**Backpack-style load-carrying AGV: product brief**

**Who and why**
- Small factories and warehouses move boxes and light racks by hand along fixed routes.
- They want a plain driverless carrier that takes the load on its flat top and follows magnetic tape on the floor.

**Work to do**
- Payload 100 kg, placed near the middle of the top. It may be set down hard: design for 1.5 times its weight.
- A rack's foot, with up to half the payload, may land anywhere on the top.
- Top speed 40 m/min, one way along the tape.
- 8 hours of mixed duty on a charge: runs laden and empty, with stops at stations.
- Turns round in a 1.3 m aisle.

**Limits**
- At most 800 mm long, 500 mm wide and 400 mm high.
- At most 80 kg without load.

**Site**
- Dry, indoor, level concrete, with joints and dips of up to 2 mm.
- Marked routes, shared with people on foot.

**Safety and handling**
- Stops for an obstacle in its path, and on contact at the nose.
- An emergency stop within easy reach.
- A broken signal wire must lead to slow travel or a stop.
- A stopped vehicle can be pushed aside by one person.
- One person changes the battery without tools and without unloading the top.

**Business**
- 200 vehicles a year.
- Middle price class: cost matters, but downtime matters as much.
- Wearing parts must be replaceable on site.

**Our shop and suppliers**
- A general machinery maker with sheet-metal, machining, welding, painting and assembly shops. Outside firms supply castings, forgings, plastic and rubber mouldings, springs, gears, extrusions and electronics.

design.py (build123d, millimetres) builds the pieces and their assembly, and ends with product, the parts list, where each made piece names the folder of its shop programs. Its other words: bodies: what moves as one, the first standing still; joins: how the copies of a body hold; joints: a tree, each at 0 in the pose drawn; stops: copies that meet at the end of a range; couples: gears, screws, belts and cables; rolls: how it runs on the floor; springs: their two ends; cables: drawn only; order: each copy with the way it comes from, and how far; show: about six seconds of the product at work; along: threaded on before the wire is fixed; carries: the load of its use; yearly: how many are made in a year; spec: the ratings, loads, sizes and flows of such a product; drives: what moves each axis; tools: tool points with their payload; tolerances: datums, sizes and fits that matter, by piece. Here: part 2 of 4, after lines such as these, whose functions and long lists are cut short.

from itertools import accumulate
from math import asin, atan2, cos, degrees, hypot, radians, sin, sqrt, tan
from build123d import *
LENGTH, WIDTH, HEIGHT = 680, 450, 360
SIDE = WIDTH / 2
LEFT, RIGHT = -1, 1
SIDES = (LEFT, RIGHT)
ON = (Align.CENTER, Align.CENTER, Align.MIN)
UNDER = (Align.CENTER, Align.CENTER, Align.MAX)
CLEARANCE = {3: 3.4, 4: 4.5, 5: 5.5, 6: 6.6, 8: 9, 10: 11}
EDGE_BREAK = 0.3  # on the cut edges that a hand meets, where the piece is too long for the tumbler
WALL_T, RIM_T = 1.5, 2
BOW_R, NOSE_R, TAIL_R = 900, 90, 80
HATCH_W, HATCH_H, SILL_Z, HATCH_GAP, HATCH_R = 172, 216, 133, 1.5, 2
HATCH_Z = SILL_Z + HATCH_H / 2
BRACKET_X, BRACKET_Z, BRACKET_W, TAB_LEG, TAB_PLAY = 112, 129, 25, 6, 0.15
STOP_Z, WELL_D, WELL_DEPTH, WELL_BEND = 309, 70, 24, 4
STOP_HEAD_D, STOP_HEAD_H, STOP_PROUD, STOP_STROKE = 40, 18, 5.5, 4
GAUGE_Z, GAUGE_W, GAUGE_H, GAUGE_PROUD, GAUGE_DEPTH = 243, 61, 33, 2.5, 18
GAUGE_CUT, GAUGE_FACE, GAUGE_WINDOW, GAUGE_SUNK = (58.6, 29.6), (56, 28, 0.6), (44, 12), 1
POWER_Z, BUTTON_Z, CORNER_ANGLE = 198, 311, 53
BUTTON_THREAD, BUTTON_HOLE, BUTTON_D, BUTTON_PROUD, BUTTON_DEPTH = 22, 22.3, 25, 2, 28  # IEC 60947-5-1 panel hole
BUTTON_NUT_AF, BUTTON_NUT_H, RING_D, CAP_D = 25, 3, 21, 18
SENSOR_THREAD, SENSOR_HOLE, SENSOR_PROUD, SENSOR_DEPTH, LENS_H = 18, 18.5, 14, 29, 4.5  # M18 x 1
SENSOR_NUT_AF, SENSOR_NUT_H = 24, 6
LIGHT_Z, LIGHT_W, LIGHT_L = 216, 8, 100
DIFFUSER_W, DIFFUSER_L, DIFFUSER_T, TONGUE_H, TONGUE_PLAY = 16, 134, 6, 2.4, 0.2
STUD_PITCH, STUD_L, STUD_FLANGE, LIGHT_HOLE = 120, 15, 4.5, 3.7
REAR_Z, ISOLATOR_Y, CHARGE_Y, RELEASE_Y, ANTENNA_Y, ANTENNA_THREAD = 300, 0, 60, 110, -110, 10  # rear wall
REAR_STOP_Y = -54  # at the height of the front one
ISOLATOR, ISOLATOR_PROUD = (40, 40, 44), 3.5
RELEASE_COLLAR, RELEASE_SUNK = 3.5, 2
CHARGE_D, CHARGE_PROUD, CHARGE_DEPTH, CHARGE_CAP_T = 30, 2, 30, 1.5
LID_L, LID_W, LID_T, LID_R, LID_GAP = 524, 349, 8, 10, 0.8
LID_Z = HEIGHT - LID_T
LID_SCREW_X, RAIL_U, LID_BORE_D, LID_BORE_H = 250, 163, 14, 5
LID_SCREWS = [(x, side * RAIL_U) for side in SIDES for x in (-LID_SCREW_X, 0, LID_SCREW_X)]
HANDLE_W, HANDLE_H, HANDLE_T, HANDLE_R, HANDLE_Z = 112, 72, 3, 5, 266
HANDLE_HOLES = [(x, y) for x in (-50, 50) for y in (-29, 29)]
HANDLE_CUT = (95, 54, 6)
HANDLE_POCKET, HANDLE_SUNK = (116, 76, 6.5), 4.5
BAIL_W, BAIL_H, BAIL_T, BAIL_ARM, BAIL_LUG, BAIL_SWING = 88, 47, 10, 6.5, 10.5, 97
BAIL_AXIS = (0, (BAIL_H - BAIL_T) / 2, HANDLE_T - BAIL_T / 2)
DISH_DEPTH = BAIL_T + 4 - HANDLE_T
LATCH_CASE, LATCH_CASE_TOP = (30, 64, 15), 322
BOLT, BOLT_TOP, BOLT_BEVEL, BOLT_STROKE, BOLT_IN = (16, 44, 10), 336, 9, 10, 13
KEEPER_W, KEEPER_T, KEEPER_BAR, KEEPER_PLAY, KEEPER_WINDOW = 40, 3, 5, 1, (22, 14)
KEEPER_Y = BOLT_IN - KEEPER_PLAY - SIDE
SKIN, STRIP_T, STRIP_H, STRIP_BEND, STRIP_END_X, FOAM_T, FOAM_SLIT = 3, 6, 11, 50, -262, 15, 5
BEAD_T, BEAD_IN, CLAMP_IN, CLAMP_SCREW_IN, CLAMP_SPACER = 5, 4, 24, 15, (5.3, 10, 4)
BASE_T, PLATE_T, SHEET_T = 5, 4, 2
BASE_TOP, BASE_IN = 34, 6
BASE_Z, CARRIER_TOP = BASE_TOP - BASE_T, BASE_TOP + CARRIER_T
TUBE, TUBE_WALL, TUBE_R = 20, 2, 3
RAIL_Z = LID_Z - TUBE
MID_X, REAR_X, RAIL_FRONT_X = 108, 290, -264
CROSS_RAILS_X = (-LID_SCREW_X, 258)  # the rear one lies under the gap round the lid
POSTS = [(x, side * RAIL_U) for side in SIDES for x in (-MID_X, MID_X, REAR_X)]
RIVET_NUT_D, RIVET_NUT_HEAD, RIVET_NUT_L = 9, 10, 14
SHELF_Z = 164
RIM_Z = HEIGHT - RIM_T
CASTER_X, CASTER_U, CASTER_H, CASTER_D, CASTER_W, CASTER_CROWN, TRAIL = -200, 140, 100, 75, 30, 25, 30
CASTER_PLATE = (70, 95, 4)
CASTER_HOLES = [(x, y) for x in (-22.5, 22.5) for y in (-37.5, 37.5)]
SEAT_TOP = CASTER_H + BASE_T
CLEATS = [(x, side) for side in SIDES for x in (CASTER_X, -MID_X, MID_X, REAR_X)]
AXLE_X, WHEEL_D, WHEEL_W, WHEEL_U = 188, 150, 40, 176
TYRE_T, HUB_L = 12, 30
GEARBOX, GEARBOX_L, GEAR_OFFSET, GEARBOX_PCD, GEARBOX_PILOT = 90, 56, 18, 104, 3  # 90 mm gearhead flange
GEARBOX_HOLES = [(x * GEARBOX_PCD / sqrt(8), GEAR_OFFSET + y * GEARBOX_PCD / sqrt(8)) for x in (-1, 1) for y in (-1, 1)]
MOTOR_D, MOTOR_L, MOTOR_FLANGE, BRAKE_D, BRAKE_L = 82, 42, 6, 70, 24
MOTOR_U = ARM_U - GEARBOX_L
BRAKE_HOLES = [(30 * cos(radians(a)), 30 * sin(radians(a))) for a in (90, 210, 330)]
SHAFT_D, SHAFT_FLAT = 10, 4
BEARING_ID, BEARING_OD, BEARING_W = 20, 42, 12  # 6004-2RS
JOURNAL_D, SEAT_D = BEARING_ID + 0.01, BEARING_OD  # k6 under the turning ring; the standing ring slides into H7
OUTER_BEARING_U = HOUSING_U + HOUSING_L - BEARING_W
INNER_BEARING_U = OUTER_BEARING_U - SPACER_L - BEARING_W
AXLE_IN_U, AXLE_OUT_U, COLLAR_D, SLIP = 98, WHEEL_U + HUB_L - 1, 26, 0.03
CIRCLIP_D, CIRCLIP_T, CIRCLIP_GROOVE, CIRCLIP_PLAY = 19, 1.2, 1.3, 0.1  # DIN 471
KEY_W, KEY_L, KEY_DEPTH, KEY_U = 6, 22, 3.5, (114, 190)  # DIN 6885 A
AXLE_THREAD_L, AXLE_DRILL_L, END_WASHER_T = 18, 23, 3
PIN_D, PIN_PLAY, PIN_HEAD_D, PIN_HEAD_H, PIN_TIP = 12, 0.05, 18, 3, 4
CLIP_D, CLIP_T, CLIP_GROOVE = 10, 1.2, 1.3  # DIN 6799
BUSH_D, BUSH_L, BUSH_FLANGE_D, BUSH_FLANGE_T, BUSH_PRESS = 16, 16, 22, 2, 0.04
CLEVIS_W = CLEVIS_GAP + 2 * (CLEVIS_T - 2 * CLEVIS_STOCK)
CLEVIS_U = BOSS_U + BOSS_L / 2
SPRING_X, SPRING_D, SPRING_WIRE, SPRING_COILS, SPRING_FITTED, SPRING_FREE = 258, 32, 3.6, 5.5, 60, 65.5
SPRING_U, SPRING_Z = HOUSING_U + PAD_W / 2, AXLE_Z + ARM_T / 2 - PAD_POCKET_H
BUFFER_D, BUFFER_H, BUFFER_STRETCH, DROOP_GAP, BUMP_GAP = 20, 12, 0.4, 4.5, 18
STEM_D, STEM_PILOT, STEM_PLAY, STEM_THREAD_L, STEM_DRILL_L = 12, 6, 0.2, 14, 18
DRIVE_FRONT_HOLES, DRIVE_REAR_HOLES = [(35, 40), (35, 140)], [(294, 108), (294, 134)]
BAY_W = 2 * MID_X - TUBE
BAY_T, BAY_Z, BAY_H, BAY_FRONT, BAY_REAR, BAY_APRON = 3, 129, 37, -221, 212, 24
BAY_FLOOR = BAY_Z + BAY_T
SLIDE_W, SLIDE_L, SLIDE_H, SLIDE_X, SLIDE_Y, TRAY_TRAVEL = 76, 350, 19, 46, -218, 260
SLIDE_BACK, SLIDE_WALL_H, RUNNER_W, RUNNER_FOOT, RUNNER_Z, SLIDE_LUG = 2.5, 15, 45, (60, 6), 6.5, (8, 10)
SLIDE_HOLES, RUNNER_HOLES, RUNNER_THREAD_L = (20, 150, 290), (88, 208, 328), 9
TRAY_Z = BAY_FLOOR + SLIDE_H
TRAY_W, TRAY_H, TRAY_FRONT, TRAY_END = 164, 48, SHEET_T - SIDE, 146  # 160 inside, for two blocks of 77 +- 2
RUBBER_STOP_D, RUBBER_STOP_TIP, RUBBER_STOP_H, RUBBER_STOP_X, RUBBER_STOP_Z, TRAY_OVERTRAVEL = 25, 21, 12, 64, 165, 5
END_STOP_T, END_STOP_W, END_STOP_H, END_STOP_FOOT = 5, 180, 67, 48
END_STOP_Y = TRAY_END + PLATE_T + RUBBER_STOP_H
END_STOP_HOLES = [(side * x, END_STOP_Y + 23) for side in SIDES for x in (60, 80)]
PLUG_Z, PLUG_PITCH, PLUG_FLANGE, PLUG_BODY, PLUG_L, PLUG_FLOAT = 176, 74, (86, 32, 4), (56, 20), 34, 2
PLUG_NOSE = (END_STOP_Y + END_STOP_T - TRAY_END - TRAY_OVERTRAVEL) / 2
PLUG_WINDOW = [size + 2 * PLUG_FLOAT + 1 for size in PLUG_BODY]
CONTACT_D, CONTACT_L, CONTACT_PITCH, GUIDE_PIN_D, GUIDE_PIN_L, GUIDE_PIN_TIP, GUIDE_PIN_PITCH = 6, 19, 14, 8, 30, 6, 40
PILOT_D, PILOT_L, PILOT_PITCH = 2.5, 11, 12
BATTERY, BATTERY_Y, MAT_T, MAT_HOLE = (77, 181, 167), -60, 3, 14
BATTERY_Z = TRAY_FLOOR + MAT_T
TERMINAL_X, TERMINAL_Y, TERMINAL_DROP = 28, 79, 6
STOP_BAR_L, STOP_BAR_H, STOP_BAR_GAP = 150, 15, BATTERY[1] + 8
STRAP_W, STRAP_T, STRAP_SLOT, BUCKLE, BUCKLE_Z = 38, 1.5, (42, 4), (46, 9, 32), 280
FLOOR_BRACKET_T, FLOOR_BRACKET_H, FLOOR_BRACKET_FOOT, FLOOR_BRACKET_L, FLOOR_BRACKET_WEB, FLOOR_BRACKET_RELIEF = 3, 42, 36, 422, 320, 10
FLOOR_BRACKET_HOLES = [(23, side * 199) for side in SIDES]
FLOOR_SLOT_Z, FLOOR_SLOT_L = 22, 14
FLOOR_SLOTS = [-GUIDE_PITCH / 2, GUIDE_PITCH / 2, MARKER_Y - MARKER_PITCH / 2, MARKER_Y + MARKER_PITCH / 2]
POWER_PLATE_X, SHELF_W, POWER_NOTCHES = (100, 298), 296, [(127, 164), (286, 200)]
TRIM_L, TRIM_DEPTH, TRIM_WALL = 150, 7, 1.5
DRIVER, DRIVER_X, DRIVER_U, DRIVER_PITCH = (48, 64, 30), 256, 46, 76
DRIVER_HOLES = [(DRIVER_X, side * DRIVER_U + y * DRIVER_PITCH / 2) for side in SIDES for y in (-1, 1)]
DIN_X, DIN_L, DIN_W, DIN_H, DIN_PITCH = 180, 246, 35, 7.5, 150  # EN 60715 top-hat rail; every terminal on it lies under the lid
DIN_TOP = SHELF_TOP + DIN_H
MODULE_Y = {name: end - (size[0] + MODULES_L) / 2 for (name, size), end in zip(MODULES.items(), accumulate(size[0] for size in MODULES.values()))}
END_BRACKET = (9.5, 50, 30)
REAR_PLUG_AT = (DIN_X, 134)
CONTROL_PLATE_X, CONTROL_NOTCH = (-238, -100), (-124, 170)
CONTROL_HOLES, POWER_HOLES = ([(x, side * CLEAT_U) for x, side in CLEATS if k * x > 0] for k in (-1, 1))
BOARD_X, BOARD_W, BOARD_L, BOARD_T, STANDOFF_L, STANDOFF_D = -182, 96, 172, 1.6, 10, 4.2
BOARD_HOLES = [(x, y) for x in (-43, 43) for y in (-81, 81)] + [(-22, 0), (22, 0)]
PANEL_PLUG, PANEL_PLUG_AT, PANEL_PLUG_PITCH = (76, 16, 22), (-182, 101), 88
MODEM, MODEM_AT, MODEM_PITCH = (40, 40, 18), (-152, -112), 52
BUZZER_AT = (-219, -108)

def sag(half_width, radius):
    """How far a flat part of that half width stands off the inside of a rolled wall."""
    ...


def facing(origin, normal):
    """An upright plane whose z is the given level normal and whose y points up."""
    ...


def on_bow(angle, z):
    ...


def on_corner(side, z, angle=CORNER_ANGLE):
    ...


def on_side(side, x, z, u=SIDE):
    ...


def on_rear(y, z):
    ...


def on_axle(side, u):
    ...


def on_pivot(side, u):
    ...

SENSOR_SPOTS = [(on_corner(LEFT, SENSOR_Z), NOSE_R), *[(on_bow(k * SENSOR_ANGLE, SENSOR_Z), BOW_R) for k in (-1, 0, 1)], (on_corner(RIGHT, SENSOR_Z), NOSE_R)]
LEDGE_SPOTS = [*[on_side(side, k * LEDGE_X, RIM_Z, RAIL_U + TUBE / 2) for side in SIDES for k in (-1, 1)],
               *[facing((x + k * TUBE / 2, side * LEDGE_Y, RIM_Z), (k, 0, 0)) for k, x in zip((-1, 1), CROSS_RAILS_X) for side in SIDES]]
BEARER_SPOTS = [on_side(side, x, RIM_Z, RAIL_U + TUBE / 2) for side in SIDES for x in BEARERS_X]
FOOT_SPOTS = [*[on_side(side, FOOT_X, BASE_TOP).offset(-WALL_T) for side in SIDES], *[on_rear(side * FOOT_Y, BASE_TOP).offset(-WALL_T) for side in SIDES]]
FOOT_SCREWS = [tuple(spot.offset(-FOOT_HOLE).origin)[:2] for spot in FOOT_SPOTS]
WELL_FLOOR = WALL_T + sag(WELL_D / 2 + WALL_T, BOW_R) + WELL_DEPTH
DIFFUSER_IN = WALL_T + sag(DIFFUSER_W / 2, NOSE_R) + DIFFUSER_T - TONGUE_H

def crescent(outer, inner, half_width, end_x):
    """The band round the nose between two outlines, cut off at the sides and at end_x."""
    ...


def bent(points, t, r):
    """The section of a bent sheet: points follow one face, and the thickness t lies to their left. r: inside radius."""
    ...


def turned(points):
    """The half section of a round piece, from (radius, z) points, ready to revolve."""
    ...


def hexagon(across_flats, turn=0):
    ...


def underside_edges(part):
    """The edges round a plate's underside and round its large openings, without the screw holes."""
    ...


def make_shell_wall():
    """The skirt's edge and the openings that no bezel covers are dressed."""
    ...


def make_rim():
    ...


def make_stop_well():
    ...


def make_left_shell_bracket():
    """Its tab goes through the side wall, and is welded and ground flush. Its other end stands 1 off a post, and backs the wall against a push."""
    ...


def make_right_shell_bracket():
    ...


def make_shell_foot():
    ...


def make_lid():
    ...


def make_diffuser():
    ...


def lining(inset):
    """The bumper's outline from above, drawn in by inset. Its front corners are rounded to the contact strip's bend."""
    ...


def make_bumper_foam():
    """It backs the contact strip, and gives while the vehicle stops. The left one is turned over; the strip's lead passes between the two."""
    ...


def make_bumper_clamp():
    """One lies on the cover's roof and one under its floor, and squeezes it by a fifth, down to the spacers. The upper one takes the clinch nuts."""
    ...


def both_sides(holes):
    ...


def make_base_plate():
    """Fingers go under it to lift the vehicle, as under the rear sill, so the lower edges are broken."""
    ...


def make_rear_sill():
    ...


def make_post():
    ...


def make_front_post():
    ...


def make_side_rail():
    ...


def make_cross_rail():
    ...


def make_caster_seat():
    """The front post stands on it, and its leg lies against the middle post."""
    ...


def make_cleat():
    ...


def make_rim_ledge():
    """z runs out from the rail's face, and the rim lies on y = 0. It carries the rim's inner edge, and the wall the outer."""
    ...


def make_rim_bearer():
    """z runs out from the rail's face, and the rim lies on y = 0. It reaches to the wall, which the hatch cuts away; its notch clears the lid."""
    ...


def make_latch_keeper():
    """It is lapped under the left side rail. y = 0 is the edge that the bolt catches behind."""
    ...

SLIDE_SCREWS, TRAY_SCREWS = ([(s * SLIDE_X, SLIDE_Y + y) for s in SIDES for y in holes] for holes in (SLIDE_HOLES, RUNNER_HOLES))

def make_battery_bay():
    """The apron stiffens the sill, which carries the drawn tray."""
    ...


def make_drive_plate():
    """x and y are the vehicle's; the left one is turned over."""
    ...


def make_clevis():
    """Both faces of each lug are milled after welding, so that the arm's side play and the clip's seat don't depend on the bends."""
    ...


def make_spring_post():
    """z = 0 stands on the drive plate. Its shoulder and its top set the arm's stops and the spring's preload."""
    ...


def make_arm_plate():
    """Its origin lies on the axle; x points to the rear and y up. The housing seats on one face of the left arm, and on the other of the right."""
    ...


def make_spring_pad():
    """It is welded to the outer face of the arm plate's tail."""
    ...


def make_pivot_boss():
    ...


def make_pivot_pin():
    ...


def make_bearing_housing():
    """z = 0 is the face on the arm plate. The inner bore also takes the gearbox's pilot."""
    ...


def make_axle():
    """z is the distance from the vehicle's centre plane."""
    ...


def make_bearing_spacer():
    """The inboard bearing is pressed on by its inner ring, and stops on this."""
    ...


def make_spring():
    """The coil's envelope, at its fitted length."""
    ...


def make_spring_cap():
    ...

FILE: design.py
def make_hatch():
    with BuildPart() as hatch:
        with BuildSketch():
            RectangleRounded(HATCH_W - 2 * HATCH_GAP, HATCH_H - 2 * HATCH_GAP, HATCH_R)
            with Locations((0, HANDLE_Z - HATCH_Z)):
                RectangleRounded(*HANDLE_CUT, mode=Mode.SUBTRACT)
                with Locations(*HANDLE_HOLES):
                    Circle(CLEARANCE[4] / 2, mode=Mode.SUBTRACT)
        extrude(amount=SHEET_T)
    return hatch.part


def plug_cut_out():
    with BuildSketch() as cut_out:
        RectangleRounded(*PLUG_WINDOW, 2)
        with GridLocations(PLUG_PITCH, 0, 2, 1):
            Circle(4 / 2)
    return cut_out.sketch


def make_socket_plate():
    """It closes the tray's tail, and meets the rubber stops."""
    with BuildPart() as plate:
        with BuildSketch():
            RectangleRounded(TRAY_W, TRAY_H, 2, align=(Align.CENTER, Align.MIN))
            with Locations((0, PLUG_Z - TRAY_Z)):
                add(plug_cut_out(), mode=Mode.SUBTRACT)
        extrude(amount=PLATE_T)
    return plate.part


def make_stop_bar():
    """One stands across the tray at each end of the batteries."""
    with BuildPart() as bar:
        Box(STOP_BAR_L, STOP_BAR_H, PLATE_T, align=(Align.CENTER, Align.MIN, Align.CENTER))
        fillet(bar.edges().filter_by(Axis.Z).group_by(Axis.Y)[-1], 4)
    return bar.part


def make_end_stop():
    with BuildPart() as stop:
        with BuildSketch(Plane.YZ):
            add(bent([(END_STOP_Y, END_STOP_H), (END_STOP_Y, 0), (END_STOP_Y + END_STOP_FOOT, 0)], END_STOP_T, END_STOP_T))
        extrude(amount=END_STOP_W / 2, both=True)
        with Locations(*END_STOP_HOLES):
            Hole(CLEARANCE[6] / 2)
        with BuildSketch(facing((0, END_STOP_Y, PLUG_Z - BAY_FLOOR), (0, 1, 0))):
            add(plug_cut_out())
        extrude(amount=END_STOP_T, mode=Mode.SUBTRACT)
    return stop.part


def make_battery_mat():
    with BuildPart() as mat:
        with BuildSketch():
            RectangleRounded(TRAY_W - 4 * SHEET_T - 1, BATTERY[1], 5)
            with Locations(*[(x, y - BATTERY_Y) for x, y in TRAY_SCREWS]):  # room for the screws' heads
                Circle(MAT_HOLE / 2, mode=Mode.SUBTRACT)
        extrude(amount=MAT_T)
    return mat.part


# ---------------------------------------------------------------- carriers of the electrics

def shelf(span, *notches):
    """A mounting plate. Each notch, (how far it reaches, width), lets cables pass at the nearer edge."""
    with BuildSketch() as outline:
        with Locations((sum(span) / 2, 0)):
            Rectangle(span[1] - span[0], SHELF_W)
        for reach, width in notches:
            edge = min(span, key=lambda x: abs(x - reach))
            with Locations((edge, 0)):
                Rectangle(2 * abs(reach - edge), width, mode=Mode.SUBTRACT)
        fillet(outline.vertices(), 5)
    return outline.sketch


DIN_SCREWS = [(DIN_X, s * DIN_PITCH / 2) for s in SIDES]
PANEL_PLUG_SCREWS, REAR_PLUG_SCREWS = ([(x + k * PANEL_PLUG_PITCH / 2, y) for k in (-1, 1)] for x, y in (PANEL_PLUG_AT, REAR_PLUG_AT))
MODEM_SCREWS = [(MODEM_AT[0] + k * MODEM_PITCH / 2, MODEM_AT[1]) for k in (-1, 1)]


def make_power_plate():
    with BuildPart() as plate:
        extrude(shelf(POWER_PLATE_X, *POWER_NOTCHES), amount=SHEET_T)
        with Locations(*POWER_HOLES):
            Hole(CLEARANCE[6] / 2)
        with Locations(*DRIVER_HOLES, *DIN_SCREWS, *REAR_PLUG_SCREWS):
            Hole(CLINCH[4][0] / 2)
    return plate.part


def make_control_plate():
    with BuildPart() as plate:
        extrude(shelf(CONTROL_PLATE_X, CONTROL_NOTCH), amount=SHEET_T)
        with Locations(*CONTROL_HOLES):
            Hole(CLEARANCE[6] / 2)
        with Locations(*[(BOARD_X + x, y) for x, y in BOARD_HOLES]):
            Hole(STANDOFF_D / 2)
        with Locations(*PANEL_PLUG_SCREWS, *MODEM_SCREWS):
            Hole(CLINCH[4][0] / 2)
        with Locations(BUZZER_AT):
            Hole(BUTTON_HOLE / 2)
    return plate.part


def floor_bracket_blank():
    """Aluminium. It bridges the opening in the base plate, which keeps the steel away from the sensors; the slots set their height."""
    with BuildPart() as bracket:
        with BuildSketch(Plane.XZ):
            add(bent([(0, FLOOR_BRACKET_H), (0, 0), (FLOOR_BRACKET_FOOT, 0)], FLOOR_BRACKET_T, 4))
        extrude(amount=FLOOR_BRACKET_WEB / 2, both=True)
        with BuildSketch():
            with Locations((FLOOR_BRACKET_RELIEF, 0)):
                RectangleRounded(FLOOR_BRACKET_FOOT - FLOOR_BRACKET_RELIEF, FLOOR_BRACKET_L, 4, align=(Align.MIN, Align.CENTER))
        extrude(amount=FLOOR_BRACKET_T)
        with Locations(*FLOOR_BRACKET_HOLES):
            Hole(CLEARANCE[6] / 2)
        with BuildSketch(Plane.YZ):
            with Locations(*[(y, FLOOR_SLOT_Z) for y in FLOOR_SLOTS]):
                SlotOverall(FLOOR_SLOT_L, CLEARANCE[4], rotation=90)
        extrude(amount=FLOOR_BRACKET_T, mode=Mode.SUBTRACT)
    return bracket.part


def make_floor_bracket():
    with BuildPart() as bracket:
        add(floor_bracket_blank())
        chamfer([e for e in underside_edges(bracket) if e.center().X > FLOOR_BRACKET_RELIEF], EDGE_BREAK)
    return bracket.part


def make_controller_board():
    with BuildPart() as board:
        with BuildSketch():
            Rectangle(BOARD_W, BOARD_L)
            with Locations(*BOARD_HOLES):
                Circle(3.2 / 2, mode=Mode.SUBTRACT)
        extrude(amount=BOARD_T)
    return board.part


def make_light_board():
    with BuildPart() as board:
        with BuildSketch():
            Rectangle(DIFFUSER_W, DIFFUSER_L)
            with GridLocations(0, STUD_PITCH, 1, 2):
                Circle(LIGHT_HOLE / 2, mode=Mode.SUBTRACT)
        extrude(amount=BOARD_T)
    return board.part


# ---------------------------------------------------------------- bought units

def make_handle_dish():
    pocket_h, floor = BAIL_H + 2.4, 2 - DISH_DEPTH
    with BuildPart() as dish:
        with BuildSketch():
            RectangleRounded(HANDLE_W, HANDLE_H, HANDLE_R)
        extrude(amount=HANDLE_T)
        chamfer(dish.edges().group_by(Axis.Z)[-1], 0.8)
        with BuildSketch():
            RectangleRounded(HANDLE_CUT[0] - 1, HANDLE_CUT[1] - 1, HANDLE_CUT[2] - 0.5)
        extrude(amount=-DISH_DEPTH)
        with BuildSketch(Plane.XY.offset(floor)):
            RectangleRounded(BAIL_W + 2, pocket_h, 1.5)
            with Locations((0, pocket_h / 2)):
                Rectangle(BAIL_W - 2 * BAIL_LUG - 1, 2 * (BAIL_LUG + 1.2), mode=Mode.SUBTRACT)
        extrude(amount=HANDLE_T - floor, mode=Mode.SUBTRACT)
        with Locations(BAIL_AXIS):
            Cylinder(2, BAIL_W - 6, rotation=(0, 90, 0))
        with Locations(*[(x, y, HANDLE_T) for x, y in HANDLE_HOLES]):
            CounterSinkHole(CLEARANCE[4] / 2, CSK_D / 2, None, 90)
    return dish.part


def make_handle_bail():
    inner, low = BAIL_W / 2 - BAIL_ARM, BAIL_ARM - BAIL_H / 2
    with BuildPart() as bail:
        with BuildSketch(Plane.XY.offset(HANDLE_T - BAIL_T)):
            Rectangle(BAIL_W, BAIL_H)
            with BuildLine():
                ThreePointArc((-inner, low), (0, low + 2.5), (inner, low))
                Polyline((inner, low), (inner, BAIL_H / 2 - BAIL_LUG), (-inner, BAIL_H / 2 - BAIL_LUG), (-inner, low))
            make_face(mode=Mode.SUBTRACT)
            with Locations((0, BAIL_H / 2)):
                Rectangle(BAIL_W - 2 * BAIL_LUG, 2 * BAIL_LUG, mode=Mode.SUBTRACT)
        extrude(amount=BAIL_T, dir=(0, 0, 1))
        fillet(bail.edges().filter_by(Axis.X).group_by(Axis.Y)[-1], BAIL_T / 2 - 0.1)
        chamfer([edge for face in bail.faces().filter_by(Axis.X).sort_by(SortBy.AREA)[-2:] for edge in face.outer_wire().edges()], 1)
        with Locations(BAIL_AXIS):
            Cylinder(2.05, BAIL_W - 5, rotation=(0, 90, 0), mode=Mode.SUBTRACT)
    return bail.part


def make_latch_dish():
    """The handle's dish with the bolt's case on its back. The bolt's spring and the bail's finger that draws it stay undrawn."""
    top_back = (Align.CENTER, Align.MAX, Align.MAX)
    with BuildPart() as dish:
        add(make_handle_dish())
        chamfer(dish.faces().sort_by(Axis.Z)[0].edges(), 2)  # lets it swing into the hatch, bolt first
        with Locations((0, LATCH_CASE_TOP - HANDLE_Z, -DISH_DEPTH)):
            Box(*LATCH_CASE, align=top_back)
        with Locations((0, BOLT_TOP - HANDLE_Z, 0.1 - BOLT_IN)):
            Box(BOLT[0] + 0.2, BOLT[1] + BOLT_STROKE, BOLT[2] + 0.2, align=top_back, mode=Mode.SUBTRACT)
    return dish.part


def make_latch_bolt():
    """Its bevel rides under the keeper as the tray shuts."""
    with BuildPart() as bolt:
        with Locations((0, BOLT_TOP - HANDLE_Z, -BOLT_IN)):
            Box(*BOLT, align=(Align.CENTER, Align.MAX, Align.MAX))
        chamfer(bolt.edges().group_by(Axis.Y)[-1].sort_by(Axis.Z)[0], BOLT_BEVEL)
    return bolt.part


STOP_FACE = WELL_FLOOR + STOP_PROUD
STOP_COLLAR_H = STOP_FACE - STOP_HEAD_H - STOP_STROKE


def make_stop_switch():
    with BuildPart() as switch:
        Cylinder(15, STOP_COLLAR_H, align=ON)
        Cylinder(BUTTON_THREAD / 2, BUTTON_DEPTH - 2, align=UNDER)
        with Locations((0, 0, STOP_COLLAR_H)):
            Hole(8.05, 18)
    return switch.part


def make_stop_head():
    with BuildPart() as head:
        with Locations((0, 0, STOP_FACE)):
            Cylinder(STOP_HEAD_D / 2, STOP_HEAD_H, align=UNDER)
            fillet(head.edges().group_by(Axis.Z)[-1], 3.5)
            Hole(7, 0.5)
            Cylinder(8, STOP_HEAD_H + 17, align=UNDER)
            Hole(8, 0.5)
    return head.part


def make_gauge():
    w, h = GAUGE_CUT[0] - 0.6, GAUGE_CUT[1] - 0.6
    behind = -WALL_T - sag(w / 2 + 1, BOW_R) - 0.05
    with BuildPart() as gauge:
        with BuildSketch():
            RectangleRounded(GAUGE_W, GAUGE_H, 1.5)
        extrude(amount=GAUGE_PROUD)
        chamfer(gauge.edges().group_by(Axis.Z)[-1], 1)
        Box(w, h, GAUGE_DEPTH, align=UNDER)
        with Locations((0, 0, GAUGE_PROUD)):
            Box(*GAUGE_FACE[:2], GAUGE_SUNK, align=UNDER, mode=Mode.SUBTRACT)
        add([make_gauge_lcd(), make_gauge_face()], mode=Mode.SUBTRACT)
        with BuildSketch(Plane.XZ):  # a sprung clip at each end
            for s in SIDES:
                Polygon((s * w / 2, behind), (s * (w / 2 + 0.8), behind), (s * w / 2, behind - 5), align=None)
        extrude(amount=4, both=True)
        with Locations(*[(s * (w / 2 - 2), 0, -0.5) for s in SIDES]):
            Box(1.6, h, GAUGE_DEPTH - 3, align=UNDER, mode=Mode.SUBTRACT)
    return gauge.part


def make_gauge_face():
    """Its edge lies under the bezel's lip, and it holds the display."""
    with BuildPart() as face:
        with BuildSketch(Plane.XY.offset(GAUGE_PROUD - GAUGE_SUNK)):
            Rectangle(GAUGE_FACE[0] + 1, GAUGE_FACE[1] + 1)
            Rectangle(*GAUGE_WINDOW, mode=Mode.SUBTRACT)
        extrude(amount=GAUGE_FACE[2])
    return face.part


def make_gauge_lcd():
    with BuildPart() as lcd:
        with Locations((0, 0, GAUGE_PROUD - GAUGE_SUNK)):
            Box(GAUGE_WINDOW[0] + 3, GAUGE_WINDOW[1] + 3, 1.4, align=UNDER)
    return lcd.part


def make_button(proud=BUTTON_PROUD, sunk=0):
    """sunk: how far its cap lies below the rim of its collar."""
    with BuildPart() as button:
        Cylinder(BUTTON_D / 2, proud, align=ON)
        chamfer(button.edges().group_by(Axis.Z)[-1], 1)
        Cylinder(BUTTON_THREAD / 2, BUTTON_DEPTH, align=UNDER)
        with Locations((0, 0, proud)):
            Hole(RING_D / 2, sunk + BUTTON_PROUD - 0.5)
            Hole(CAP_D / 2, sunk + 6)
    return button.part


def make_lamp_ring():
    with BuildPart() as ring:
        with Locations((0, 0, BUTTON_PROUD)):
            Cylinder(RING_D / 2, BUTTON_PROUD - 0.5, align=UNDER)
        Hole(CAP_D / 2)
    return ring.part


def make_button_cap():
    with BuildPart() as cap:
        with Locations((0, 0, BUTTON_PROUD)):
            Cylinder(CAP_D / 2, 6, align=UNDER)
    return cap.part


def make_obstacle_sensor():
    with BuildPart() as sensor:
        with Locations((0, 0, -SENSOR_DEPTH)):
            Cylinder(SENSOR_THREAD / 2, SENSOR_DEPTH + SENSOR_PROUD - LENS_H, align=ON)
    return sensor.part


def make_sensor_lens():
    with BuildPart() as lens:
        with Locations((0, 0, SENSOR_PROUD)):
            Cylinder(8.2, LENS_H, align=UNDER)
            Hole(6.5, 1)
    return lens.part


def make_panel_nut(thread, across_flats, height):
    corner = 0.545 * across_flats
    with BuildPart() as nut:
        extrude(hexagon(across_flats, 30), amount=height)
        revolve(turned([(thread / 2, 0), (corner, 0), (corner, height * 0.7), (across_flats / 2 - 0.5, height), (thread / 2, height)]), Axis.Z, mode=Mode.INTERSECT)
    return nut.part


def make_isolator():
    """Its bush passes through the wall from inside, and takes a key."""
    with BuildPart() as isolator:
        with Locations((0, 0, -WALL_T)):
            Box(*ISOLATOR, align=UNDER)
            Cylinder(BUTTON_THREAD / 2, WALL_T + ISOLATOR_PROUD, align=ON)
        with Locations((0, 0, ISOLATOR_PROUD)):
            Hole(6, 12)
            Box(4, 16, 12, align=UNDER, mode=Mode.SUBTRACT)
    return isolator.part


def make_charging_socket():
    """Two sunk contacts, and two more that the plug parts."""
    with BuildPart() as socket:
        Cylinder(CHARGE_D / 2, CHARGE_PROUD, align=ON)
        Cylinder(BUTTON_THREAD / 2, CHARGE_DEPTH, align=UNDER)
        with Locations((0, 0, CHARGE_PROUD)), PolarLocations(4.5, 4, 45):
            Hole(1.3, 12)
    return socket.part


def make_charging_cap():
    with BuildPart() as cap:
        with Locations((0, 0, CHARGE_PROUD)):
            Cylinder(CHARGE_D / 2, CHARGE_CAP_T, align=ON)
            with Locations((0, -CHARGE_D / 2)):  # the tab that lifts it
                Cylinder(5, CHARGE_CAP_T, align=ON)
            with PolarLocations(4.5, 4, 45):
                Cylinder(1.3, 4, align=UNDER)
    return cap.part


def make_antenna():
    with BuildPart() as antenna:
        Cylinder(22, 3, align=ON)
        chamfer(antenna.edges().group_by(Axis.Z)[-1], 1.5)
        Cylinder(ANTENNA_THREAD / 2, 14, align=UNDER)
    return antenna.part


def make_buzzer():
    with BuildPart() as buzzer:
        Cylinder(14.5, 10, align=ON)
        Cylinder(BUTTON_THREAD / 2, 20, align=UNDER)
        with Locations((0, 0, 10)):
            Hole(2, 5)
    return buzzer.part


def make_contact_strip():
    """One section from flank to flank, bent the flat way round the foam's front."""
    with BuildPart() as strip:
        extrude(crescent(lining(SKIN), lining(SKIN + STRIP_T), SIDE, STRIP_END_X), amount=STRIP_H / 2, both=True)
    return strip.part


def make_caster_plate():
    """z = 0 is its mounting face."""
    with BuildPart() as plate:
        with BuildSketch():
            RectangleRounded(*CASTER_PLATE[:2], 8)
            with Locations(*CASTER_HOLES):
                Circle(CLEARANCE[6] / 2, mode=Mode.SUBTRACT)
        extrude(amount=-CASTER_PLATE[2])
        revolve(turned([(0, -4), (30, -4), (30, -10), (8, -10), (8, -18.2), (14, -18.2), (14, -21), (0, -21)]), Axis.Z)
    return plate.part


def make_caster_fork():
    axle, inside = (TRAIL, CASTER_D / 2 - CASTER_H), CASTER_W / 2 + 1
    with BuildPart() as fork:
        with Locations((0, 0, -10.1)):
            Cylinder(30, 8, align=UNDER)
        Hole(8.05)
        with BuildSketch(Plane.XZ.offset(inside), Plane.XZ.offset(-inside - 3)):
            Polygon((-22, -18), (axle[0] - 10, axle[1] - 6), (axle[0] + 11, axle[1]), (22, -18), align=None)
            with Locations(axle):
                Circle(12)
        extrude(amount=3, dir=(0, -1, 0))
        with Locations((axle[0], 0, axle[1])):
            Cylinder(5, 2 * inside + 12, rotation=(90, 0, 0))
    return fork.part


def make_caster_wheel():
    with BuildPart() as wheel:
        with BuildSketch(Plane.XZ):
            Rectangle(CASTER_D / 2 - CASTER_CROWN, CASTER_W, align=(Align.MIN, Align.CENTER))
            with Locations((CASTER_D / 2 - CASTER_CROWN, 0)):
                Circle(CASTER_CROWN)
            Rectangle(CASTER_D, CASTER_W, align=(Align.MIN, Align.CENTER), mode=Mode.INTERSECT)
        revolve(axis=Axis.Z)
        Cylinder(10, CASTER_W + 1.6)
        Hole(5.05)
    return wheel.part


def make_wheel_hub():
    rim = WHEEL_D / 2 - TYRE_T
    with BuildPart() as hub:
        revolve(turned([(BEARING_ID / 2, 0), (21, 0), (23, 10), (rim - 8, 10), (rim - 6, 0), (rim, 0), (rim, WHEEL_W), (rim - 6, WHEEL_W),
                        (rim - 8, 20), (23, 20), (21, HUB_L), (BEARING_ID / 2, HUB_L)]), Axis.Z)
        Box(BEARING_ID / 2 + 2.8, KEY_W, 2 * WHEEL_W, align=(Align.MIN, Align.CENTER, Align.CENTER), mode=Mode.SUBTRACT)
        with PolarLocations(39, 6):
            Hole(9)
    return hub.part


def make_tyre():
    with BuildPart() as tyre:
        Cylinder(WHEEL_D / 2, WHEEL_W, align=ON)
        fillet(tyre.edges().filter_by(GeomType.CIRCLE), 3)
        Hole(WHEEL_D / 2 - TYRE_T)
    return tyre.part


def make_gearbox_case():
    """z = 0 is its mounting face, and the origin lies on the hollow output."""
    with BuildPart() as case:
        with BuildSketch():
            with Locations((0, GEAR_OFFSET)):
                RectangleRounded(GEARBOX, GEARBOX, 8)
        extrude(amount=-GEARBOX_L)
        Cylinder((SEAT_D - SLIP) / 2, GEARBOX_PILOT, align=ON)
        Hole(15.05, 40)
        with Locations((0, 0, -35)):
            Cylinder(24.2, 8.4, align=UNDER, mode=Mode.SUBTRACT)
        with Locations((0, GEAR_OFFSET, -GEARBOX_L)):
            Cylinder(8.05, 14, align=ON, mode=Mode.SUBTRACT)
        with Locations(*GEARBOX_HOLES):
            Hole(8.5 / 2)
    return case.part


def make_gearbox_output():
    with BuildPart() as output:
        revolve(turned([(BEARING_ID / 2, GEARBOX_PILOT), (15, GEARBOX_PILOT), (15, -35.2), (24, -35.2), (24, -43.2), (0, -43.2), (0, -33), (BEARING_ID / 2, -33)]), Axis.Z)
        with Locations((0, 0, -33)):
            Box(BEARING_ID / 2 + 2.8, KEY_W, 40, align=(Align.MIN, Align.CENTER, Align.MIN), mode=Mode.SUBTRACT)
    return output.part


def flatted_shaft():
    with BuildSketch() as section:
        Circle(SHAFT_D / 2)
        with Locations((SHAFT_FLAT, 0)):
            Rectangle(SHAFT_D, SHAFT_D, align=(Align.MIN, Align.CENTER), mode=Mode.SUBTRACT)
    return section.sketch


def make_motor_stator():
    """z = 0 is the face on the gearbox."""
    with BuildPart() as stator:
        with BuildSketch():
            RectangleRounded(GEARBOX, GEARBOX, 8)
        extrude(amount=-MOTOR_FLANGE)
        Cylinder(MOTOR_D / 2, MOTOR_L, align=UNDER)
        Hole(SHAFT_D / 2 + 0.05)
        with Locations(*[(x, y, -MOTOR_L) for x, y in BRAKE_HOLES]):
            Hole(4 / 2, 9)
        with Locations((0, 0, -9.8)):
            Cylinder(22.5, 24.4, align=UNDER, mode=Mode.SUBTRACT)
        with Locations(*[(x, y - GEAR_OFFSET) for x, y in GEARBOX_HOLES]):
            Hole(8.5 / 2)
    return stator.part


def make_motor_rotor():
    """Both ends of its shaft have a flat: one for the gearbox, one for the brake."""
    with BuildPart() as rotor:
        extrude(Plane.XY.offset(11) * flatted_shaft(), amount=-11 - MOTOR_L - 8)
        Cylinder(SHAFT_D / 2, MOTOR_L, align=UNDER)
        with Locations((0, 0, -10)):
            Cylinder(22, 24, align=UNDER)
    return rotor.part


def make_gearbox_input():
    """z = 0 is the gearbox's face toward the motor."""
    with BuildPart() as pinion:
        with BuildSketch(Plane.XY.offset(0.2)):
            Circle(8)
            add(flatted_shaft(), mode=Mode.SUBTRACT)
        extrude(amount=12.4)
    return pinion.part


def make_brake_disc():
    with BuildPart() as disc:
        with BuildSketch(Plane.XY.offset(-3)):
            Circle(24)
            add(flatted_shaft(), mode=Mode.SUBTRACT)
        extrude(amount=-4)
    return disc.part


def make_brake():
    with BuildPart() as brake:
        Cylinder(BRAKE_D / 2, BRAKE_L, align=UNDER)
        chamfer(brake.edges().group_by(Axis.Z)[0], 2)
        Hole(SHAFT_D / 2 + 1, 10)
        with Locations((0, 0, -2.9)):
            Cylinder(24.5, 4.2, align=UNDER, mode=Mode.SUBTRACT)
        with Locations(*[Location((x, y, -BRAKE_L), (180, 0, 0)) for x, y in BRAKE_HOLES]):
            CounterBoreHole(CLEARANCE[4] / 2, 4, 1.5)
    return brake.part


def make_bush():
    with BuildPart() as bush:
        Cylinder(BUSH_FLANGE_D / 2, BUSH_FLANGE_T, align=ON)
        Cylinder((BUSH_D + BUSH_PRESS) / 2, BUSH_L - BUSH_FLANGE_T, align=UNDER)
        Hole(PIN_D / 2)
        ends = bush.edges().filter_by(GeomType.CIRCLE).group_by(Axis.Z)
        chamfer(ends[0] + ends[-1], 0.5)
    return bush.part


def make_key():
    with BuildPart() as key:
        with BuildSketch(Plane.YZ):
            SlotOverall(KEY_L, KEY_W, rotation=90)
        extrude(amount=KEY_W)
    return key.part

def make_battery():
    with BuildPart() as battery:
        Box(*BATTERY, align=ON)
        fillet(battery.edges().filter_by(Axis.Z), 4)
        with Locations(*[(TERMINAL_X, k * TERMINAL_Y, BATTERY[2] - 2 * TERMINAL_DROP) for k in (-1, 1)]):
            Box(24, 26, 2 * TERMINAL_DROP, align=ON, mode=Mode.SUBTRACT)
            Cylinder(6, TERMINAL_DROP, align=ON)
    return battery.part


def make_battery_strap():
    """It runs under the tray's floor and over both blocks. z = 0 is the tray's underside."""
    height = BATTERY_Z + BATTERY[2] - TRAY_Z
    with BuildPart() as strap:
        with BuildSketch(Plane.YZ):
            with Locations((0, height / 2)):
                RectangleRounded(BATTERY[1] + 2 * STRAP_T, height + 2 * STRAP_T, STRAP_T)
                Rectangle(BATTERY[1], height, mode=Mode.SUBTRACT)
        extrude(amount=STRAP_W / 2, both=True)
        with Locations((0, -BATTERY[1] / 2, BUCKLE_Z - TRAY_Z)):  # its buckle, drawn as a block
            Box(*BUCKLE, align=(Align.CENTER, Align.MAX, Align.MIN))
    return strap.part


def runner_section(play=0.0):
    with BuildSketch(Plane.XZ) as section:
        with Locations((0, RUNNER_Z - play)):
            Rectangle(RUNNER_FOOT[0] + 2 * play, RUNNER_FOOT[1] + 2 * play, align=(Align.CENTER, Align.MIN))
            Rectangle(RUNNER_W + 2 * play, SLIDE_H - RUNNER_Z + play, align=(Align.CENTER, Align.MIN))
    return section.sketch


def make_slide_rail():
    """The fixed member; y runs inward from its front end. Balls, detent and release lever stay undrawn."""
    inward = (Align.CENTER, Align.MIN, Align.MIN)
    with BuildPart() as rail:
        Box(SLIDE_W, SLIDE_L, SLIDE_WALL_H, align=inward)
        fillet(rail.edges().filter_by(Axis.Y), 3)
        extrude(runner_section(0.1), amount=SLIDE_L, dir=(0, 1, 0), mode=Mode.SUBTRACT)
        with Locations((0, 0, SLIDE_BACK)):
            Box(RUNNER_W, SLIDE_L, SLIDE_H, align=inward, mode=Mode.SUBTRACT)
            with Locations((RUNNER_W / 3, SLIDE_L - TRAY_TRAVEL - 2 * SLIDE_LUG[1])):  # the stop
                Box(*SLIDE_LUG, RUNNER_Z - SLIDE_BACK - 0.2, align=inward)
        with Locations(*[(0, y) for y in SLIDE_HOLES]):
            Hole(CLEARANCE[5] / 2)
    return rail.part


def make_slide_runner():
    """The moving member, with holes through which the rail's screws are reached."""
    with BuildPart() as runner:
        extrude(runner_section(), amount=SLIDE_L, dir=(0, 1, 0))
        with Locations((RUNNER_W / 3, SLIDE_L, RUNNER_Z)):
            Box(*SLIDE_LUG, RUNNER_Z - SLIDE_BACK - 0.2, align=(Align.CENTER, Align.MAX, Align.MAX))
        with Locations(*[(0, y) for y in SLIDE_HOLES]):
            Hole(CLEARANCE[10] / 2)
        with Locations(*[(0, y, SLIDE_H) for y in RUNNER_HOLES]):
            Hole(5 / 2, RUNNER_THREAD_L)
    return runner.part


def make_drawer_plug(pins):
    """One half of the connector; z = 0 lies on its plate. The bay's has the pins, and the tray's, which is always live, has its contacts sunk in bores.

    The guide pins draw the halves into line before the contacts meet. The two short pilot pins make last and break first.
    Each body floats in its flange, and is drawn fast in the middle.
    """
    kinds = ((GUIDE_PIN_D / 2, GUIDE_PIN_L, GUIDE_PIN_TIP, (GUIDE_PIN_PITCH, 0, 2, 1), 0.15), (CONTACT_D / 2, CONTACT_L, 2, (CONTACT_PITCH, 0, 2, 1), 0.4),
             (PILOT_D / 2, PILOT_L, 1, (0, PILOT_PITCH, 1, 2), 0.4))
    with BuildPart() as half:
        Box(*PLUG_FLANGE, align=UNDER)
        with GridLocations(PLUG_PITCH, 0, 2, 1):
            Hole(CLEARANCE[4] / 2)
        with Locations((0, 0, PLUG_NOSE)):
            Box(*PLUG_BODY, PLUG_L, align=UNDER)
            for r, length, tip, grid, play in kinds:
                with GridLocations(*grid):
                    if pins:
                        Cylinder(r, length - tip, align=ON)
                        with Locations((0, 0, length - tip)):
                            Cone(r, r - tip / 2, tip, align=ON)
                    else:
                        CounterSinkHole(r + play, r + 1.2, length + 2, 60)
    return half.part


def make_floor_sensor(size, pitch):
    with BuildPart() as sensor:
        Box(*size, align=ON)
        fillet(sensor.edges().filter_by(Axis.Z), 2)
        with Locations(Plane.YZ.offset(size[0] / 2)), Locations((0, FLOOR_SLOT_Z)), GridLocations(pitch, 0, 2, 1):
            Hole(4 / 2, 10)
    return sensor.part


def make_flanged_box(size, pitch, along_x):
    """A cased unit with a fixing ear at each end."""
    ears = (pitch + 10, 14) if along_x else (size[0], pitch + 10)
    with BuildPart() as unit:
        Box(*size, align=ON)
        chamfer(unit.edges().group_by(Axis.Z)[-1], 1)
        Box(*ears, 3, align=ON)
        with Locations(*[(k * pitch / 2, 0) if along_x else (0, k * pitch / 2) for k in (-1, 1)]):
            Hole(CLEARANCE[4] / 2)
    return unit.part


def make_din_rail():
    with BuildPart() as rail:
        with BuildSketch(Plane.XZ):
            add(bent([(-DIN_W / 2, DIN_H - 1), (-13.5, DIN_H - 1), (-13.5, 0), (13.5, 0), (13.5, DIN_H - 1), (DIN_W / 2, DIN_H - 1)], 1, 0.8))
        extrude(amount=DIN_L / 2, both=True)
        with GridLocations(0, DIN_PITCH, 1, 2):
            Hole(CLEARANCE[4] / 2)
    return rail.part


def make_din_module(width, depth, height):
    """z = 0 lies on the rail. Its terminals are on the two shoulders."""
    with BuildPart() as module:
        with BuildSketch(Plane.XZ):
            with Locations((0, -4)):
                Rectangle(depth, height - 10, align=(Align.CENTER, Align.MIN))
                Rectangle(depth * 0.45, height + 4, align=(Align.CENTER, Align.MIN))
            Rectangle(DIN_W, 1, align=(Align.CENTER, Align.MAX), mode=Mode.SUBTRACT)
            Rectangle(DIN_W - 2, 4, align=(Align.CENTER, Align.MAX), mode=Mode.SUBTRACT)
        extrude(amount=width / 2, both=True)
    return module.part


def make_edge_trim():
    """The origin lies on the plate's edge, at its underside."""
    with BuildPart() as trim:
        with BuildSketch(Plane.XZ):
            with Locations((-TRIM_WALL, SHEET_T / 2)):
                RectangleRounded(TRIM_DEPTH, SHEET_T + 2 * TRIM_WALL, 1, align=(Align.MIN, Align.CENTER))
            Rectangle(TRIM_DEPTH, SHEET_T, align=(Align.MIN, Align.MIN), mode=Mode.SUBTRACT)
        extrude(amount=TRIM_L / 2, both=True)
    return trim.part


def make_tie_mount():
    """Its tie is drawn round the thickest cable."""
    with BuildPart() as mount:
        Box(13, 13, 2, align=ON)
        Box(7, 7, 5.5, align=ON)
        with BuildSketch(Plane.XZ):
            with Locations((0, MID_X - BAY_W / 2)):
                Circle(5.2)
                Circle(4.2, mode=Mode.SUBTRACT)
        extrude(amount=1.25, both=True)
    return mount.part


# ---------------------------------------------------------------- standard parts

CAP_HEAD = {4: (7, 3), 5: (8.5, 4), 6: (10, 5), 8: (13, 6)}  # head, key
BUTTON_HEAD = {3: (5.7, 1.65, 2), 4: (7.6, 2.2, 2.5), 5: (9.5, 2.75, 3), 6: (10.5, 3.3, 4)}  # head, height, key
NUT = {3: (5.5, 2.4), 4: (7, 3.2)}  # across flats, height
LOCK_NUT_H = {3: 4, 4: 5}
CLINCH = {4: (5.4, 7.9, 2), 5: (6.4, 8.7, 2), 6: (8.7, 11, 4)}  # shank, body, height
CSK_D = 9


def make_cap_screw(d, length):
    head, key = CAP_HEAD[d]
    with BuildPart() as screw:
        Cylinder(head / 2, d, align=ON)
        Cylinder(d / 2, length, align=UNDER)
        extrude(Plane.XY.offset(d) * hexagon(key), amount=-0.55 * d, mode=Mode.SUBTRACT)
    return screw.part


def make_button_screw(d, length):
    head, height, key = BUTTON_HEAD[d]
    with BuildPart() as screw:
        with BuildSketch(Plane.XZ):
            with BuildLine():
                Polyline((0.2 * head, height), (0, height), (0, -length), (d / 2, -length), (d / 2, 0), (head / 2, 0), (head / 2, 0.15 * height))
                RadiusArc((0.2 * head, height), (head / 2, 0.15 * height), 0.6 * head)
            make_face()
        revolve(axis=Axis.Z)
        extrude(Plane.XY.offset(height) * hexagon(key), amount=-0.6 * height, mode=Mode.SUBTRACT)
    return screw.part


def make_countersunk_screw(length):
    with BuildPart() as screw:
        revolve(turned([(0, 0), (0, -length), (2, -length), (2, -2.48), (4.48, 0)]), Axis.Z)
        extrude(hexagon(2.5), amount=-1.8, mode=Mode.SUBTRACT)
    return screw.part


def make_nut(d, locking=False):
    across_flats, height = NUT[d]
    with BuildPart() as nut:
        extrude(hexagon(across_flats), amount=height)
        if locking:
            Cylinder(0.45 * across_flats, LOCK_NUT_H[d], align=ON)
        Hole(d / 2)
    return nut.part


def make_clinch_nut(d):
    shank, body, height = CLINCH[d]
    with BuildPart() as nut:
        Cylinder(body / 2, height, align=ON)
        Cylinder(shank / 2, 0.9, align=UNDER)
        Hole(d / 2)
    return nut.part


def make_rivet_nut():
    lip = (RIVET_NUT_HEAD - RIVET_NUT_D) / 2
    with BuildPart() as nut:
        revolve(turned([(3, -RIVET_NUT_L), (RIVET_NUT_D / 2, -RIVET_NUT_L), (RIVET_NUT_D / 2, -lip), (RIVET_NUT_HEAD / 2, 0), (3, 0)]), Axis.Z)
    return nut.part


def make_ring(bore, outside, height):
    """Washers, spacers, standoffs, buffers and the rings of a bearing."""
    with BuildPart() as ring:
        Cylinder(outside / 2, height, align=ON)
        Hole(bore / 2)
    return ring.part


def make_clip(bore, outside, height, gap):
    with BuildPart() as clip:
        Cylinder(outside / 2, height, align=ON)
        Hole(bore / 2)
        Box(outside, gap, 3 * height, align=(Align.MIN, Align.CENTER, Align.CENTER), mode=Mode.SUBTRACT)
    return clip.part


def make_weld_stud():
    with BuildPart() as stud:
        Cylinder(3 / 2, STUD_L, align=UNDER)
        Cylinder(STUD_FLANGE / 2, 0.8, align=UNDER)
    return stud.part


def make_rubber_stop():
    with BuildPart() as stop:
        Cone(RUBBER_STOP_TIP / 2, RUBBER_STOP_D / 2, RUBBER_STOP_H, align=UNDER)
    return stop.part


# ---------------------------------------------------------------- places

FLIP = Rot(180, 0, 0)
LID_HANDLE = Plane((0, 0, HEIGHT - HANDLE_SUNK), x_dir=(0, 1, 0), z_dir=(0, 0, 1))
HATCH_HANDLE = on_side(LEFT, 0, HANDLE_Z)
HANDLES = [(Location(LID_HANDLE), LID_T - HANDLE_SUNK), (Location(HATCH_HANDLE), SHEET_T)]
WELL = Location(on_bow(0, STOP_Z).offset(-WELL_FLOOR))
POWER_SPOT = Location(on_bow(0, POWER_Z))
CORNER_SPOTS = [Location(on_corner(s, BUTTON_Z)) for s in SIDES]
LIGHTS = [Location(on_corner(s, LIGHT_Z)) for s in SIDES]
STUDS = [light * Pos(0, k * STUD_PITCH / 2) for light in LIGHTS for k in (-1, 1)]
LIGHT_NUT_IN = DIFFUSER_IN + 0.5
LIGHT_BOARD_IN = LIGHT_NUT_IN + NUT[3][1] + BOARD_T
ISOLATOR_SPOT, CHARGE_SPOT, RELEASE_SPOT, ANTENNA_SPOT = (Location(on_rear(y, REAR_Z)) for y in (ISOLATOR_Y, CHARGE_Y, RELEASE_Y, ANTENNA_Y))
RELEASE_CAP_SPOT = RELEASE_SPOT * Pos(0, 0, RELEASE_COLLAR - RELEASE_SUNK - BUTTON_PROUD)
REAR_STOP_SPOT = Location(on_rear(REAR_STOP_Y, STOP_Z))
BUMPER_MID, LOW_CLAMP_Z, HIGH_CLAMP_Z = (BASE_Z + CARRIER_TOP) / 2, BASE_Z - CLAMP_SPACER[2] - SHEET_T, CARRIER_TOP + CLAMP_SPACER[2]
CASTERS = [Pos(CASTER_X, s * CASTER_U, CASTER_H) for s in SIDES]
SPRING_POSTS = [Pos(SPRING_X, s * SPRING_U) for s in SIDES]
PIN_HEADS = [on_pivot(s, CLEVIS_U + CLEVIS_W / 2) * FLIP for s in SIDES]
DRIVE_SCREWS = both_sides(DRIVE_FRONT_HOLES) + both_sides(DRIVE_REAR_HOLES)
SLIDES = [Pos(s * SLIDE_X, SLIDE_Y, BAY_FLOOR) for s in SIDES]
SOCKET_SPOT = Location(facing((0, TRAY_END, PLUG_Z), (0, 1, 0)))
PLUG_SPOT = Location(facing((0, END_STOP_Y + END_STOP_T, PLUG_Z), (0, -1, 0)))
ON_DIN = {name: Pos(DIN_X, y, DIN_TOP) for name, y in MODULE_Y.items()}
BATTERIES = [Pos(s * BATTERY[0] / 2, BATTERY_Y, BATTERY_Z) * Rot(0, 0, 90 - 90 * s) for s in SIDES]

if __name__ == "__main__":
    post, front_post, side_rail, cross_rail, cleat = make_post(), make_front_post(), make_side_rail(), make_cross_rail(), make_cleat()
    seat, clevis, foot, drive_plate, spring_post = make_caster_seat(), make_clevis(), make_shell_foot(), make_drive_plate(), make_spring_post()
    left_bracket, right_bracket = make_left_shell_bracket(), make_right_shell_bracket()
    arm, pad, boss, pin, housing, axle = make_arm_plate(), make_spring_pad(), make_pivot_boss(), make_pivot_pin(), make_bearing_housing(), make_axle()
    spring, spring_cap, stop_bar, diffuser, light_board = make_spring(), make_spring_cap(), make_stop_bar(), make_diffuser(), make_light_board()
    bail, button, ring, cap = make_handle_bail(), make_button(), make_lamp_ring(), make_button_cap()
    stop_switch, stop_head = make_stop_switch(), make_stop_head()
    sensor, lens, battery, slide_rail, slide_runner = make_obstacle_sensor(), make_sensor_lens(), make_battery(), make_slide_rail(), make_slide_runner()
    caster_plate, caster_fork, caster_wheel, hub, tyre = make_caster_plate(), make_caster_fork(), make_caster_wheel(), make_wheel_hub(), make_tyre()
    case, output, stator, rotor, brake = make_gearbox_case(), make_gearbox_output(), make_motor_stator(), make_motor_rotor(), make_brake()
    inner_ring, outer_ring, bush, key = make_ring(BEARING_ID, 27, BEARING_W), make_ring(27.2, BEARING_OD, BEARING_W), make_bush(), make_key()
    circlip, e_clip, buffer = make_clip(CIRCLIP_D, 26, CIRCLIP_T, 3), make_clip(CLIP_D, 20, CLIP_T, 8.4), make_ring(STEM_D - BUFFER_STRETCH, BUFFER_D, BUFFER_H)
    driver, end_bracket, tie_mount = make_flanged_box(DRIVER, DRIVER_PITCH, False), make_din_module(*END_BRACKET), make_tie_mount()
    sensor_nut, button_nut = make_panel_nut(SENSOR_THREAD, SENSOR_NUT_AF, SENSOR_NUT_H), make_panel_nut(BUTTON_THREAD, BUTTON_NUT_AF, BUTTON_NUT_H)
    m3, m4, m5, m6, csk = make_button_screw(3, 6), make_button_screw(4, 8), make_button_screw(5, 10), make_button_screw(6, 16), make_countersunk_screw(12)
    m5_short, m5_stop, m4_rail, m4_sensor = make_button_screw(5, 8), make_button_screw(5, 12), make_button_screw(4, 6), make_button_screw(4, 12)
    m5_housing, m6_cap, m8_gearbox, m8_wheel = make_cap_screw(5, 30), make_cap_screw(6, 40), make_cap_screw(8, 70), make_cap_screw(8, 16)
    nut3, lock3, lock4 = make_nut(3), make_nut(3, True), make_nut(4, True)
    clinch4, clinch5, clinch6, rivet_nut, standoff = make_clinch_nut(4), make_clinch_nut(5), make_clinch_nut(6), make_rivet_nut(), make_ring(3, STANDOFF_D, STANDOFF_L)
    stud, rubber_stop, trim, connector = make_weld_stud(), make_rubber_stop(), make_edge_trim(), make_flanged_box(PANEL_PLUG, PANEL_PLUG_PITCH, True)
    end_washer, nylon_washer = make_ring(CLEARANCE[8], 28, END_WASHER_T), make_ring(3.2, 7, 0.5)
    pinion, brake_disc, m4_brake = make_gearbox_input(), make_brake_disc(), make_cap_screw(4, 30)
    ledge, bearer, bearing_spacer = make_rim_ledge(), make_rim_bearer(), make_bearing_spacer()
    foam, clamp, clamp_spacer, m5_clamp = make_bumper_foam(), make_bumper_clamp(), make_ring(*CLAMP_SPACER), make_button_screw(5, 35)
    bearings = [on_axle(s, u) for s in SIDES for u in (INNER_BEARING_U, OUTER_BEARING_U)]
    motors = [on_axle(s, MOTOR_U) * Pos(0, GEAR_OFFSET) for s in SIDES]

    assembly = Compound(children=[
        Pos(0, 0, BASE_Z) * make_base_plate(),  # Base plate-1
        Pos(0, 0, BASE_Z) * make_rear_sill(),  # Rear sill-1
        *[Pos(x, y, BASE_TOP) * post for x, y in POSTS],  # Post
        *[Pos(CASTER_X, s * RAIL_U, SEAT_TOP) * front_post for s in SIDES],  # Front post
        *[Pos(0, s * RAIL_U, RAIL_Z + TUBE / 2) * side_rail for s in SIDES],  # Side rail
        *[Pos(x, 0, RAIL_Z + TUBE / 2) * cross_rail for x in CROSS_RAILS_X],  # Cross rail
        *[Pos(CASTER_X, s * CASTER_U, SEAT_TOP) * seat for s in SIDES],  # Caster seat
        Pos(0, 0, BAY_Z) * make_battery_bay(),  # Battery bay-1
        *[Pos(x, s * (RAIL_U - TUBE / 2), SHELF_Z - BASE_T) * Rot(0, 0, 90 + 90 * s) * cleat for x, s in CLEATS],  # Cleat
        *[Location(spot) * ledge for spot in LEDGE_SPOTS],  # Rim ledge
        *[Location(spot) * bearer for spot in BEARER_SPOTS],  # Rim bearer
        Pos(0, KEEPER_Y, RAIL_Z - KEEPER_T) * make_latch_keeper(),  # Latch keeper-1
        *[Pos(x, y, LID_Z) * rivet_nut for x, y in LID_SCREWS],  # Rivet nut

        Pos(0, 0, 0) * make_shell_wall(),  # Shell wall-1
        Pos(0, 0, RIM_Z) * make_rim(),  # Rim-1
        WELL * make_stop_well(),  # Stop well-1
        *[Pos(k * BRACKET_X, -SIDE, BRACKET_Z) * left_bracket for k in (-1, 1)],  # Left shell bracket
        *[Pos(k * BRACKET_X, SIDE, BRACKET_Z) * right_bracket for k in (-1, 1)],  # Right shell bracket
        *[Location(Plane(spot.origin, x_dir=spot.z_dir, z_dir=(0, 0, 1))) * foot for spot in FOOT_SPOTS],  # Shell foot
        *[Pos(x, y, BASE_TOP + SHEET_T) * clinch5 for x, y in FOOT_SCREWS],  # Clinch nut M5
        *[Pos(x, y, BASE_Z) * FLIP * m5 for x, y in FOOT_SCREWS],  # Shell screw, thread lock
        Pos(0, 0, LID_Z) * make_lid(),  # Lid-1
        *[Pos(x, y, HEIGHT - LID_BORE_H) * m6 for x, y in LID_SCREWS],  # Lid screw, thread lock
        Location(LID_HANDLE) * make_handle_dish(),  # Handle dish-1
        Location(LID_HANDLE) * bail,  # Handle bail-1
        Location(HATCH_HANDLE) * make_latch_dish(),  # Latch dish-1
        Location(HATCH_HANDLE) * bail,  # Latch bail-1
        Location(HATCH_HANDLE) * make_latch_bolt(),  # Latch bolt-1
        *[spot * Pos(x, y, HANDLE_T) * csk for spot, _ in HANDLES for x, y in HANDLE_HOLES],  # Handle screw
        *[spot * Pos(x, y, -t) * FLIP * lock4 for spot, t in HANDLES for x, y in HANDLE_HOLES],  # Handle nut

        *[spot * stop_switch for spot in (WELL, REAR_STOP_SPOT)],  # Emergency stop switch
        *[spot * stop_head for spot in (WELL, REAR_STOP_SPOT)],  # Emergency stop button
        Location(on_bow(0, GAUGE_Z)) * make_gauge(),  # Battery gauge-1
        Location(on_bow(0, GAUGE_Z)) * make_gauge_lcd(),  # Gauge display-1
        Location(on_bow(0, GAUGE_Z)) * make_gauge_face(),  # Gauge face-1
        POWER_SPOT * button,  # Power switch-1
        POWER_SPOT * ring,  # Power lamp-1
        POWER_SPOT * cap,  # Power cap-1
        *[spot * button for spot in CORNER_SPOTS],  # Corner switch
        *[spot * ring for spot in CORNER_SPOTS],  # Corner lamp
        *[spot * cap for spot in CORNER_SPOTS],  # Corner cap
        ISOLATOR_SPOT * make_isolator(),  # Isolator-1
        CHARGE_SPOT * make_charging_socket(),  # Charging socket-1
        CHARGE_SPOT * make_charging_cap(),  # Charging cap-1
        RELEASE_SPOT * make_button(RELEASE_COLLAR, RELEASE_SUNK),  # Brake release switch-1
        RELEASE_CAP_SPOT * ring,  # Brake release lamp-1
        RELEASE_CAP_SPOT * cap,  # Brake release cap-1
        ANTENNA_SPOT * make_antenna(),  # Antenna-1
        ANTENNA_SPOT * Pos(0, 0, -WALL_T) * FLIP * make_panel_nut(ANTENNA_THREAD, 14, 3),  # Antenna nut-1
        WELL * Pos(0, 0, -WALL_T) * FLIP * button_nut,  # Panel nut-1
        ISOLATOR_SPOT * button_nut,  # Panel nut-2
        CHARGE_SPOT * Pos(0, 0, -WALL_T) * FLIP * button_nut,  # Panel nut-3
        POWER_SPOT * Pos(0, 0, -WALL_T - sag(BUTTON_NUT_AF / 2, BOW_R)) * FLIP * button_nut,  # Panel nut-4
        *[spot * Pos(0, 0, -WALL_T - sag(BUTTON_NUT_AF / 2, NOSE_R)) * FLIP * button_nut for spot in CORNER_SPOTS],  # Panel nut
        RELEASE_SPOT * Pos(0, 0, -WALL_T) * FLIP * button_nut,  # Panel nut-7
        *[Location(spot) * sensor for spot, _ in SENSOR_SPOTS],  # Obstacle sensor
        *[Location(spot) * lens for spot, _ in SENSOR_SPOTS],  # Sensor lens
        *[Location(spot) * sensor_nut for spot, _ in SENSOR_SPOTS],  # Sensor nut
        *[Location(spot.offset(-WALL_T - sag(SENSOR_NUT_AF / 2, r))) * FLIP * sensor_nut for spot, r in SENSOR_SPOTS],  # Sensor nut
        *[spot * Pos(0, 0, -WALL_T - sag(STUD_FLANGE / 2, NOSE_R)) * stud for spot in STUDS],  # Weld stud
        *[spot * Pos(0, 0, -DIFFUSER_IN) * diffuser for spot in LIGHTS],  # Diffuser
        *[spot * Pos(0, 0, -LIGHT_BOARD_IN) * light_board for spot in LIGHTS],  # Light board
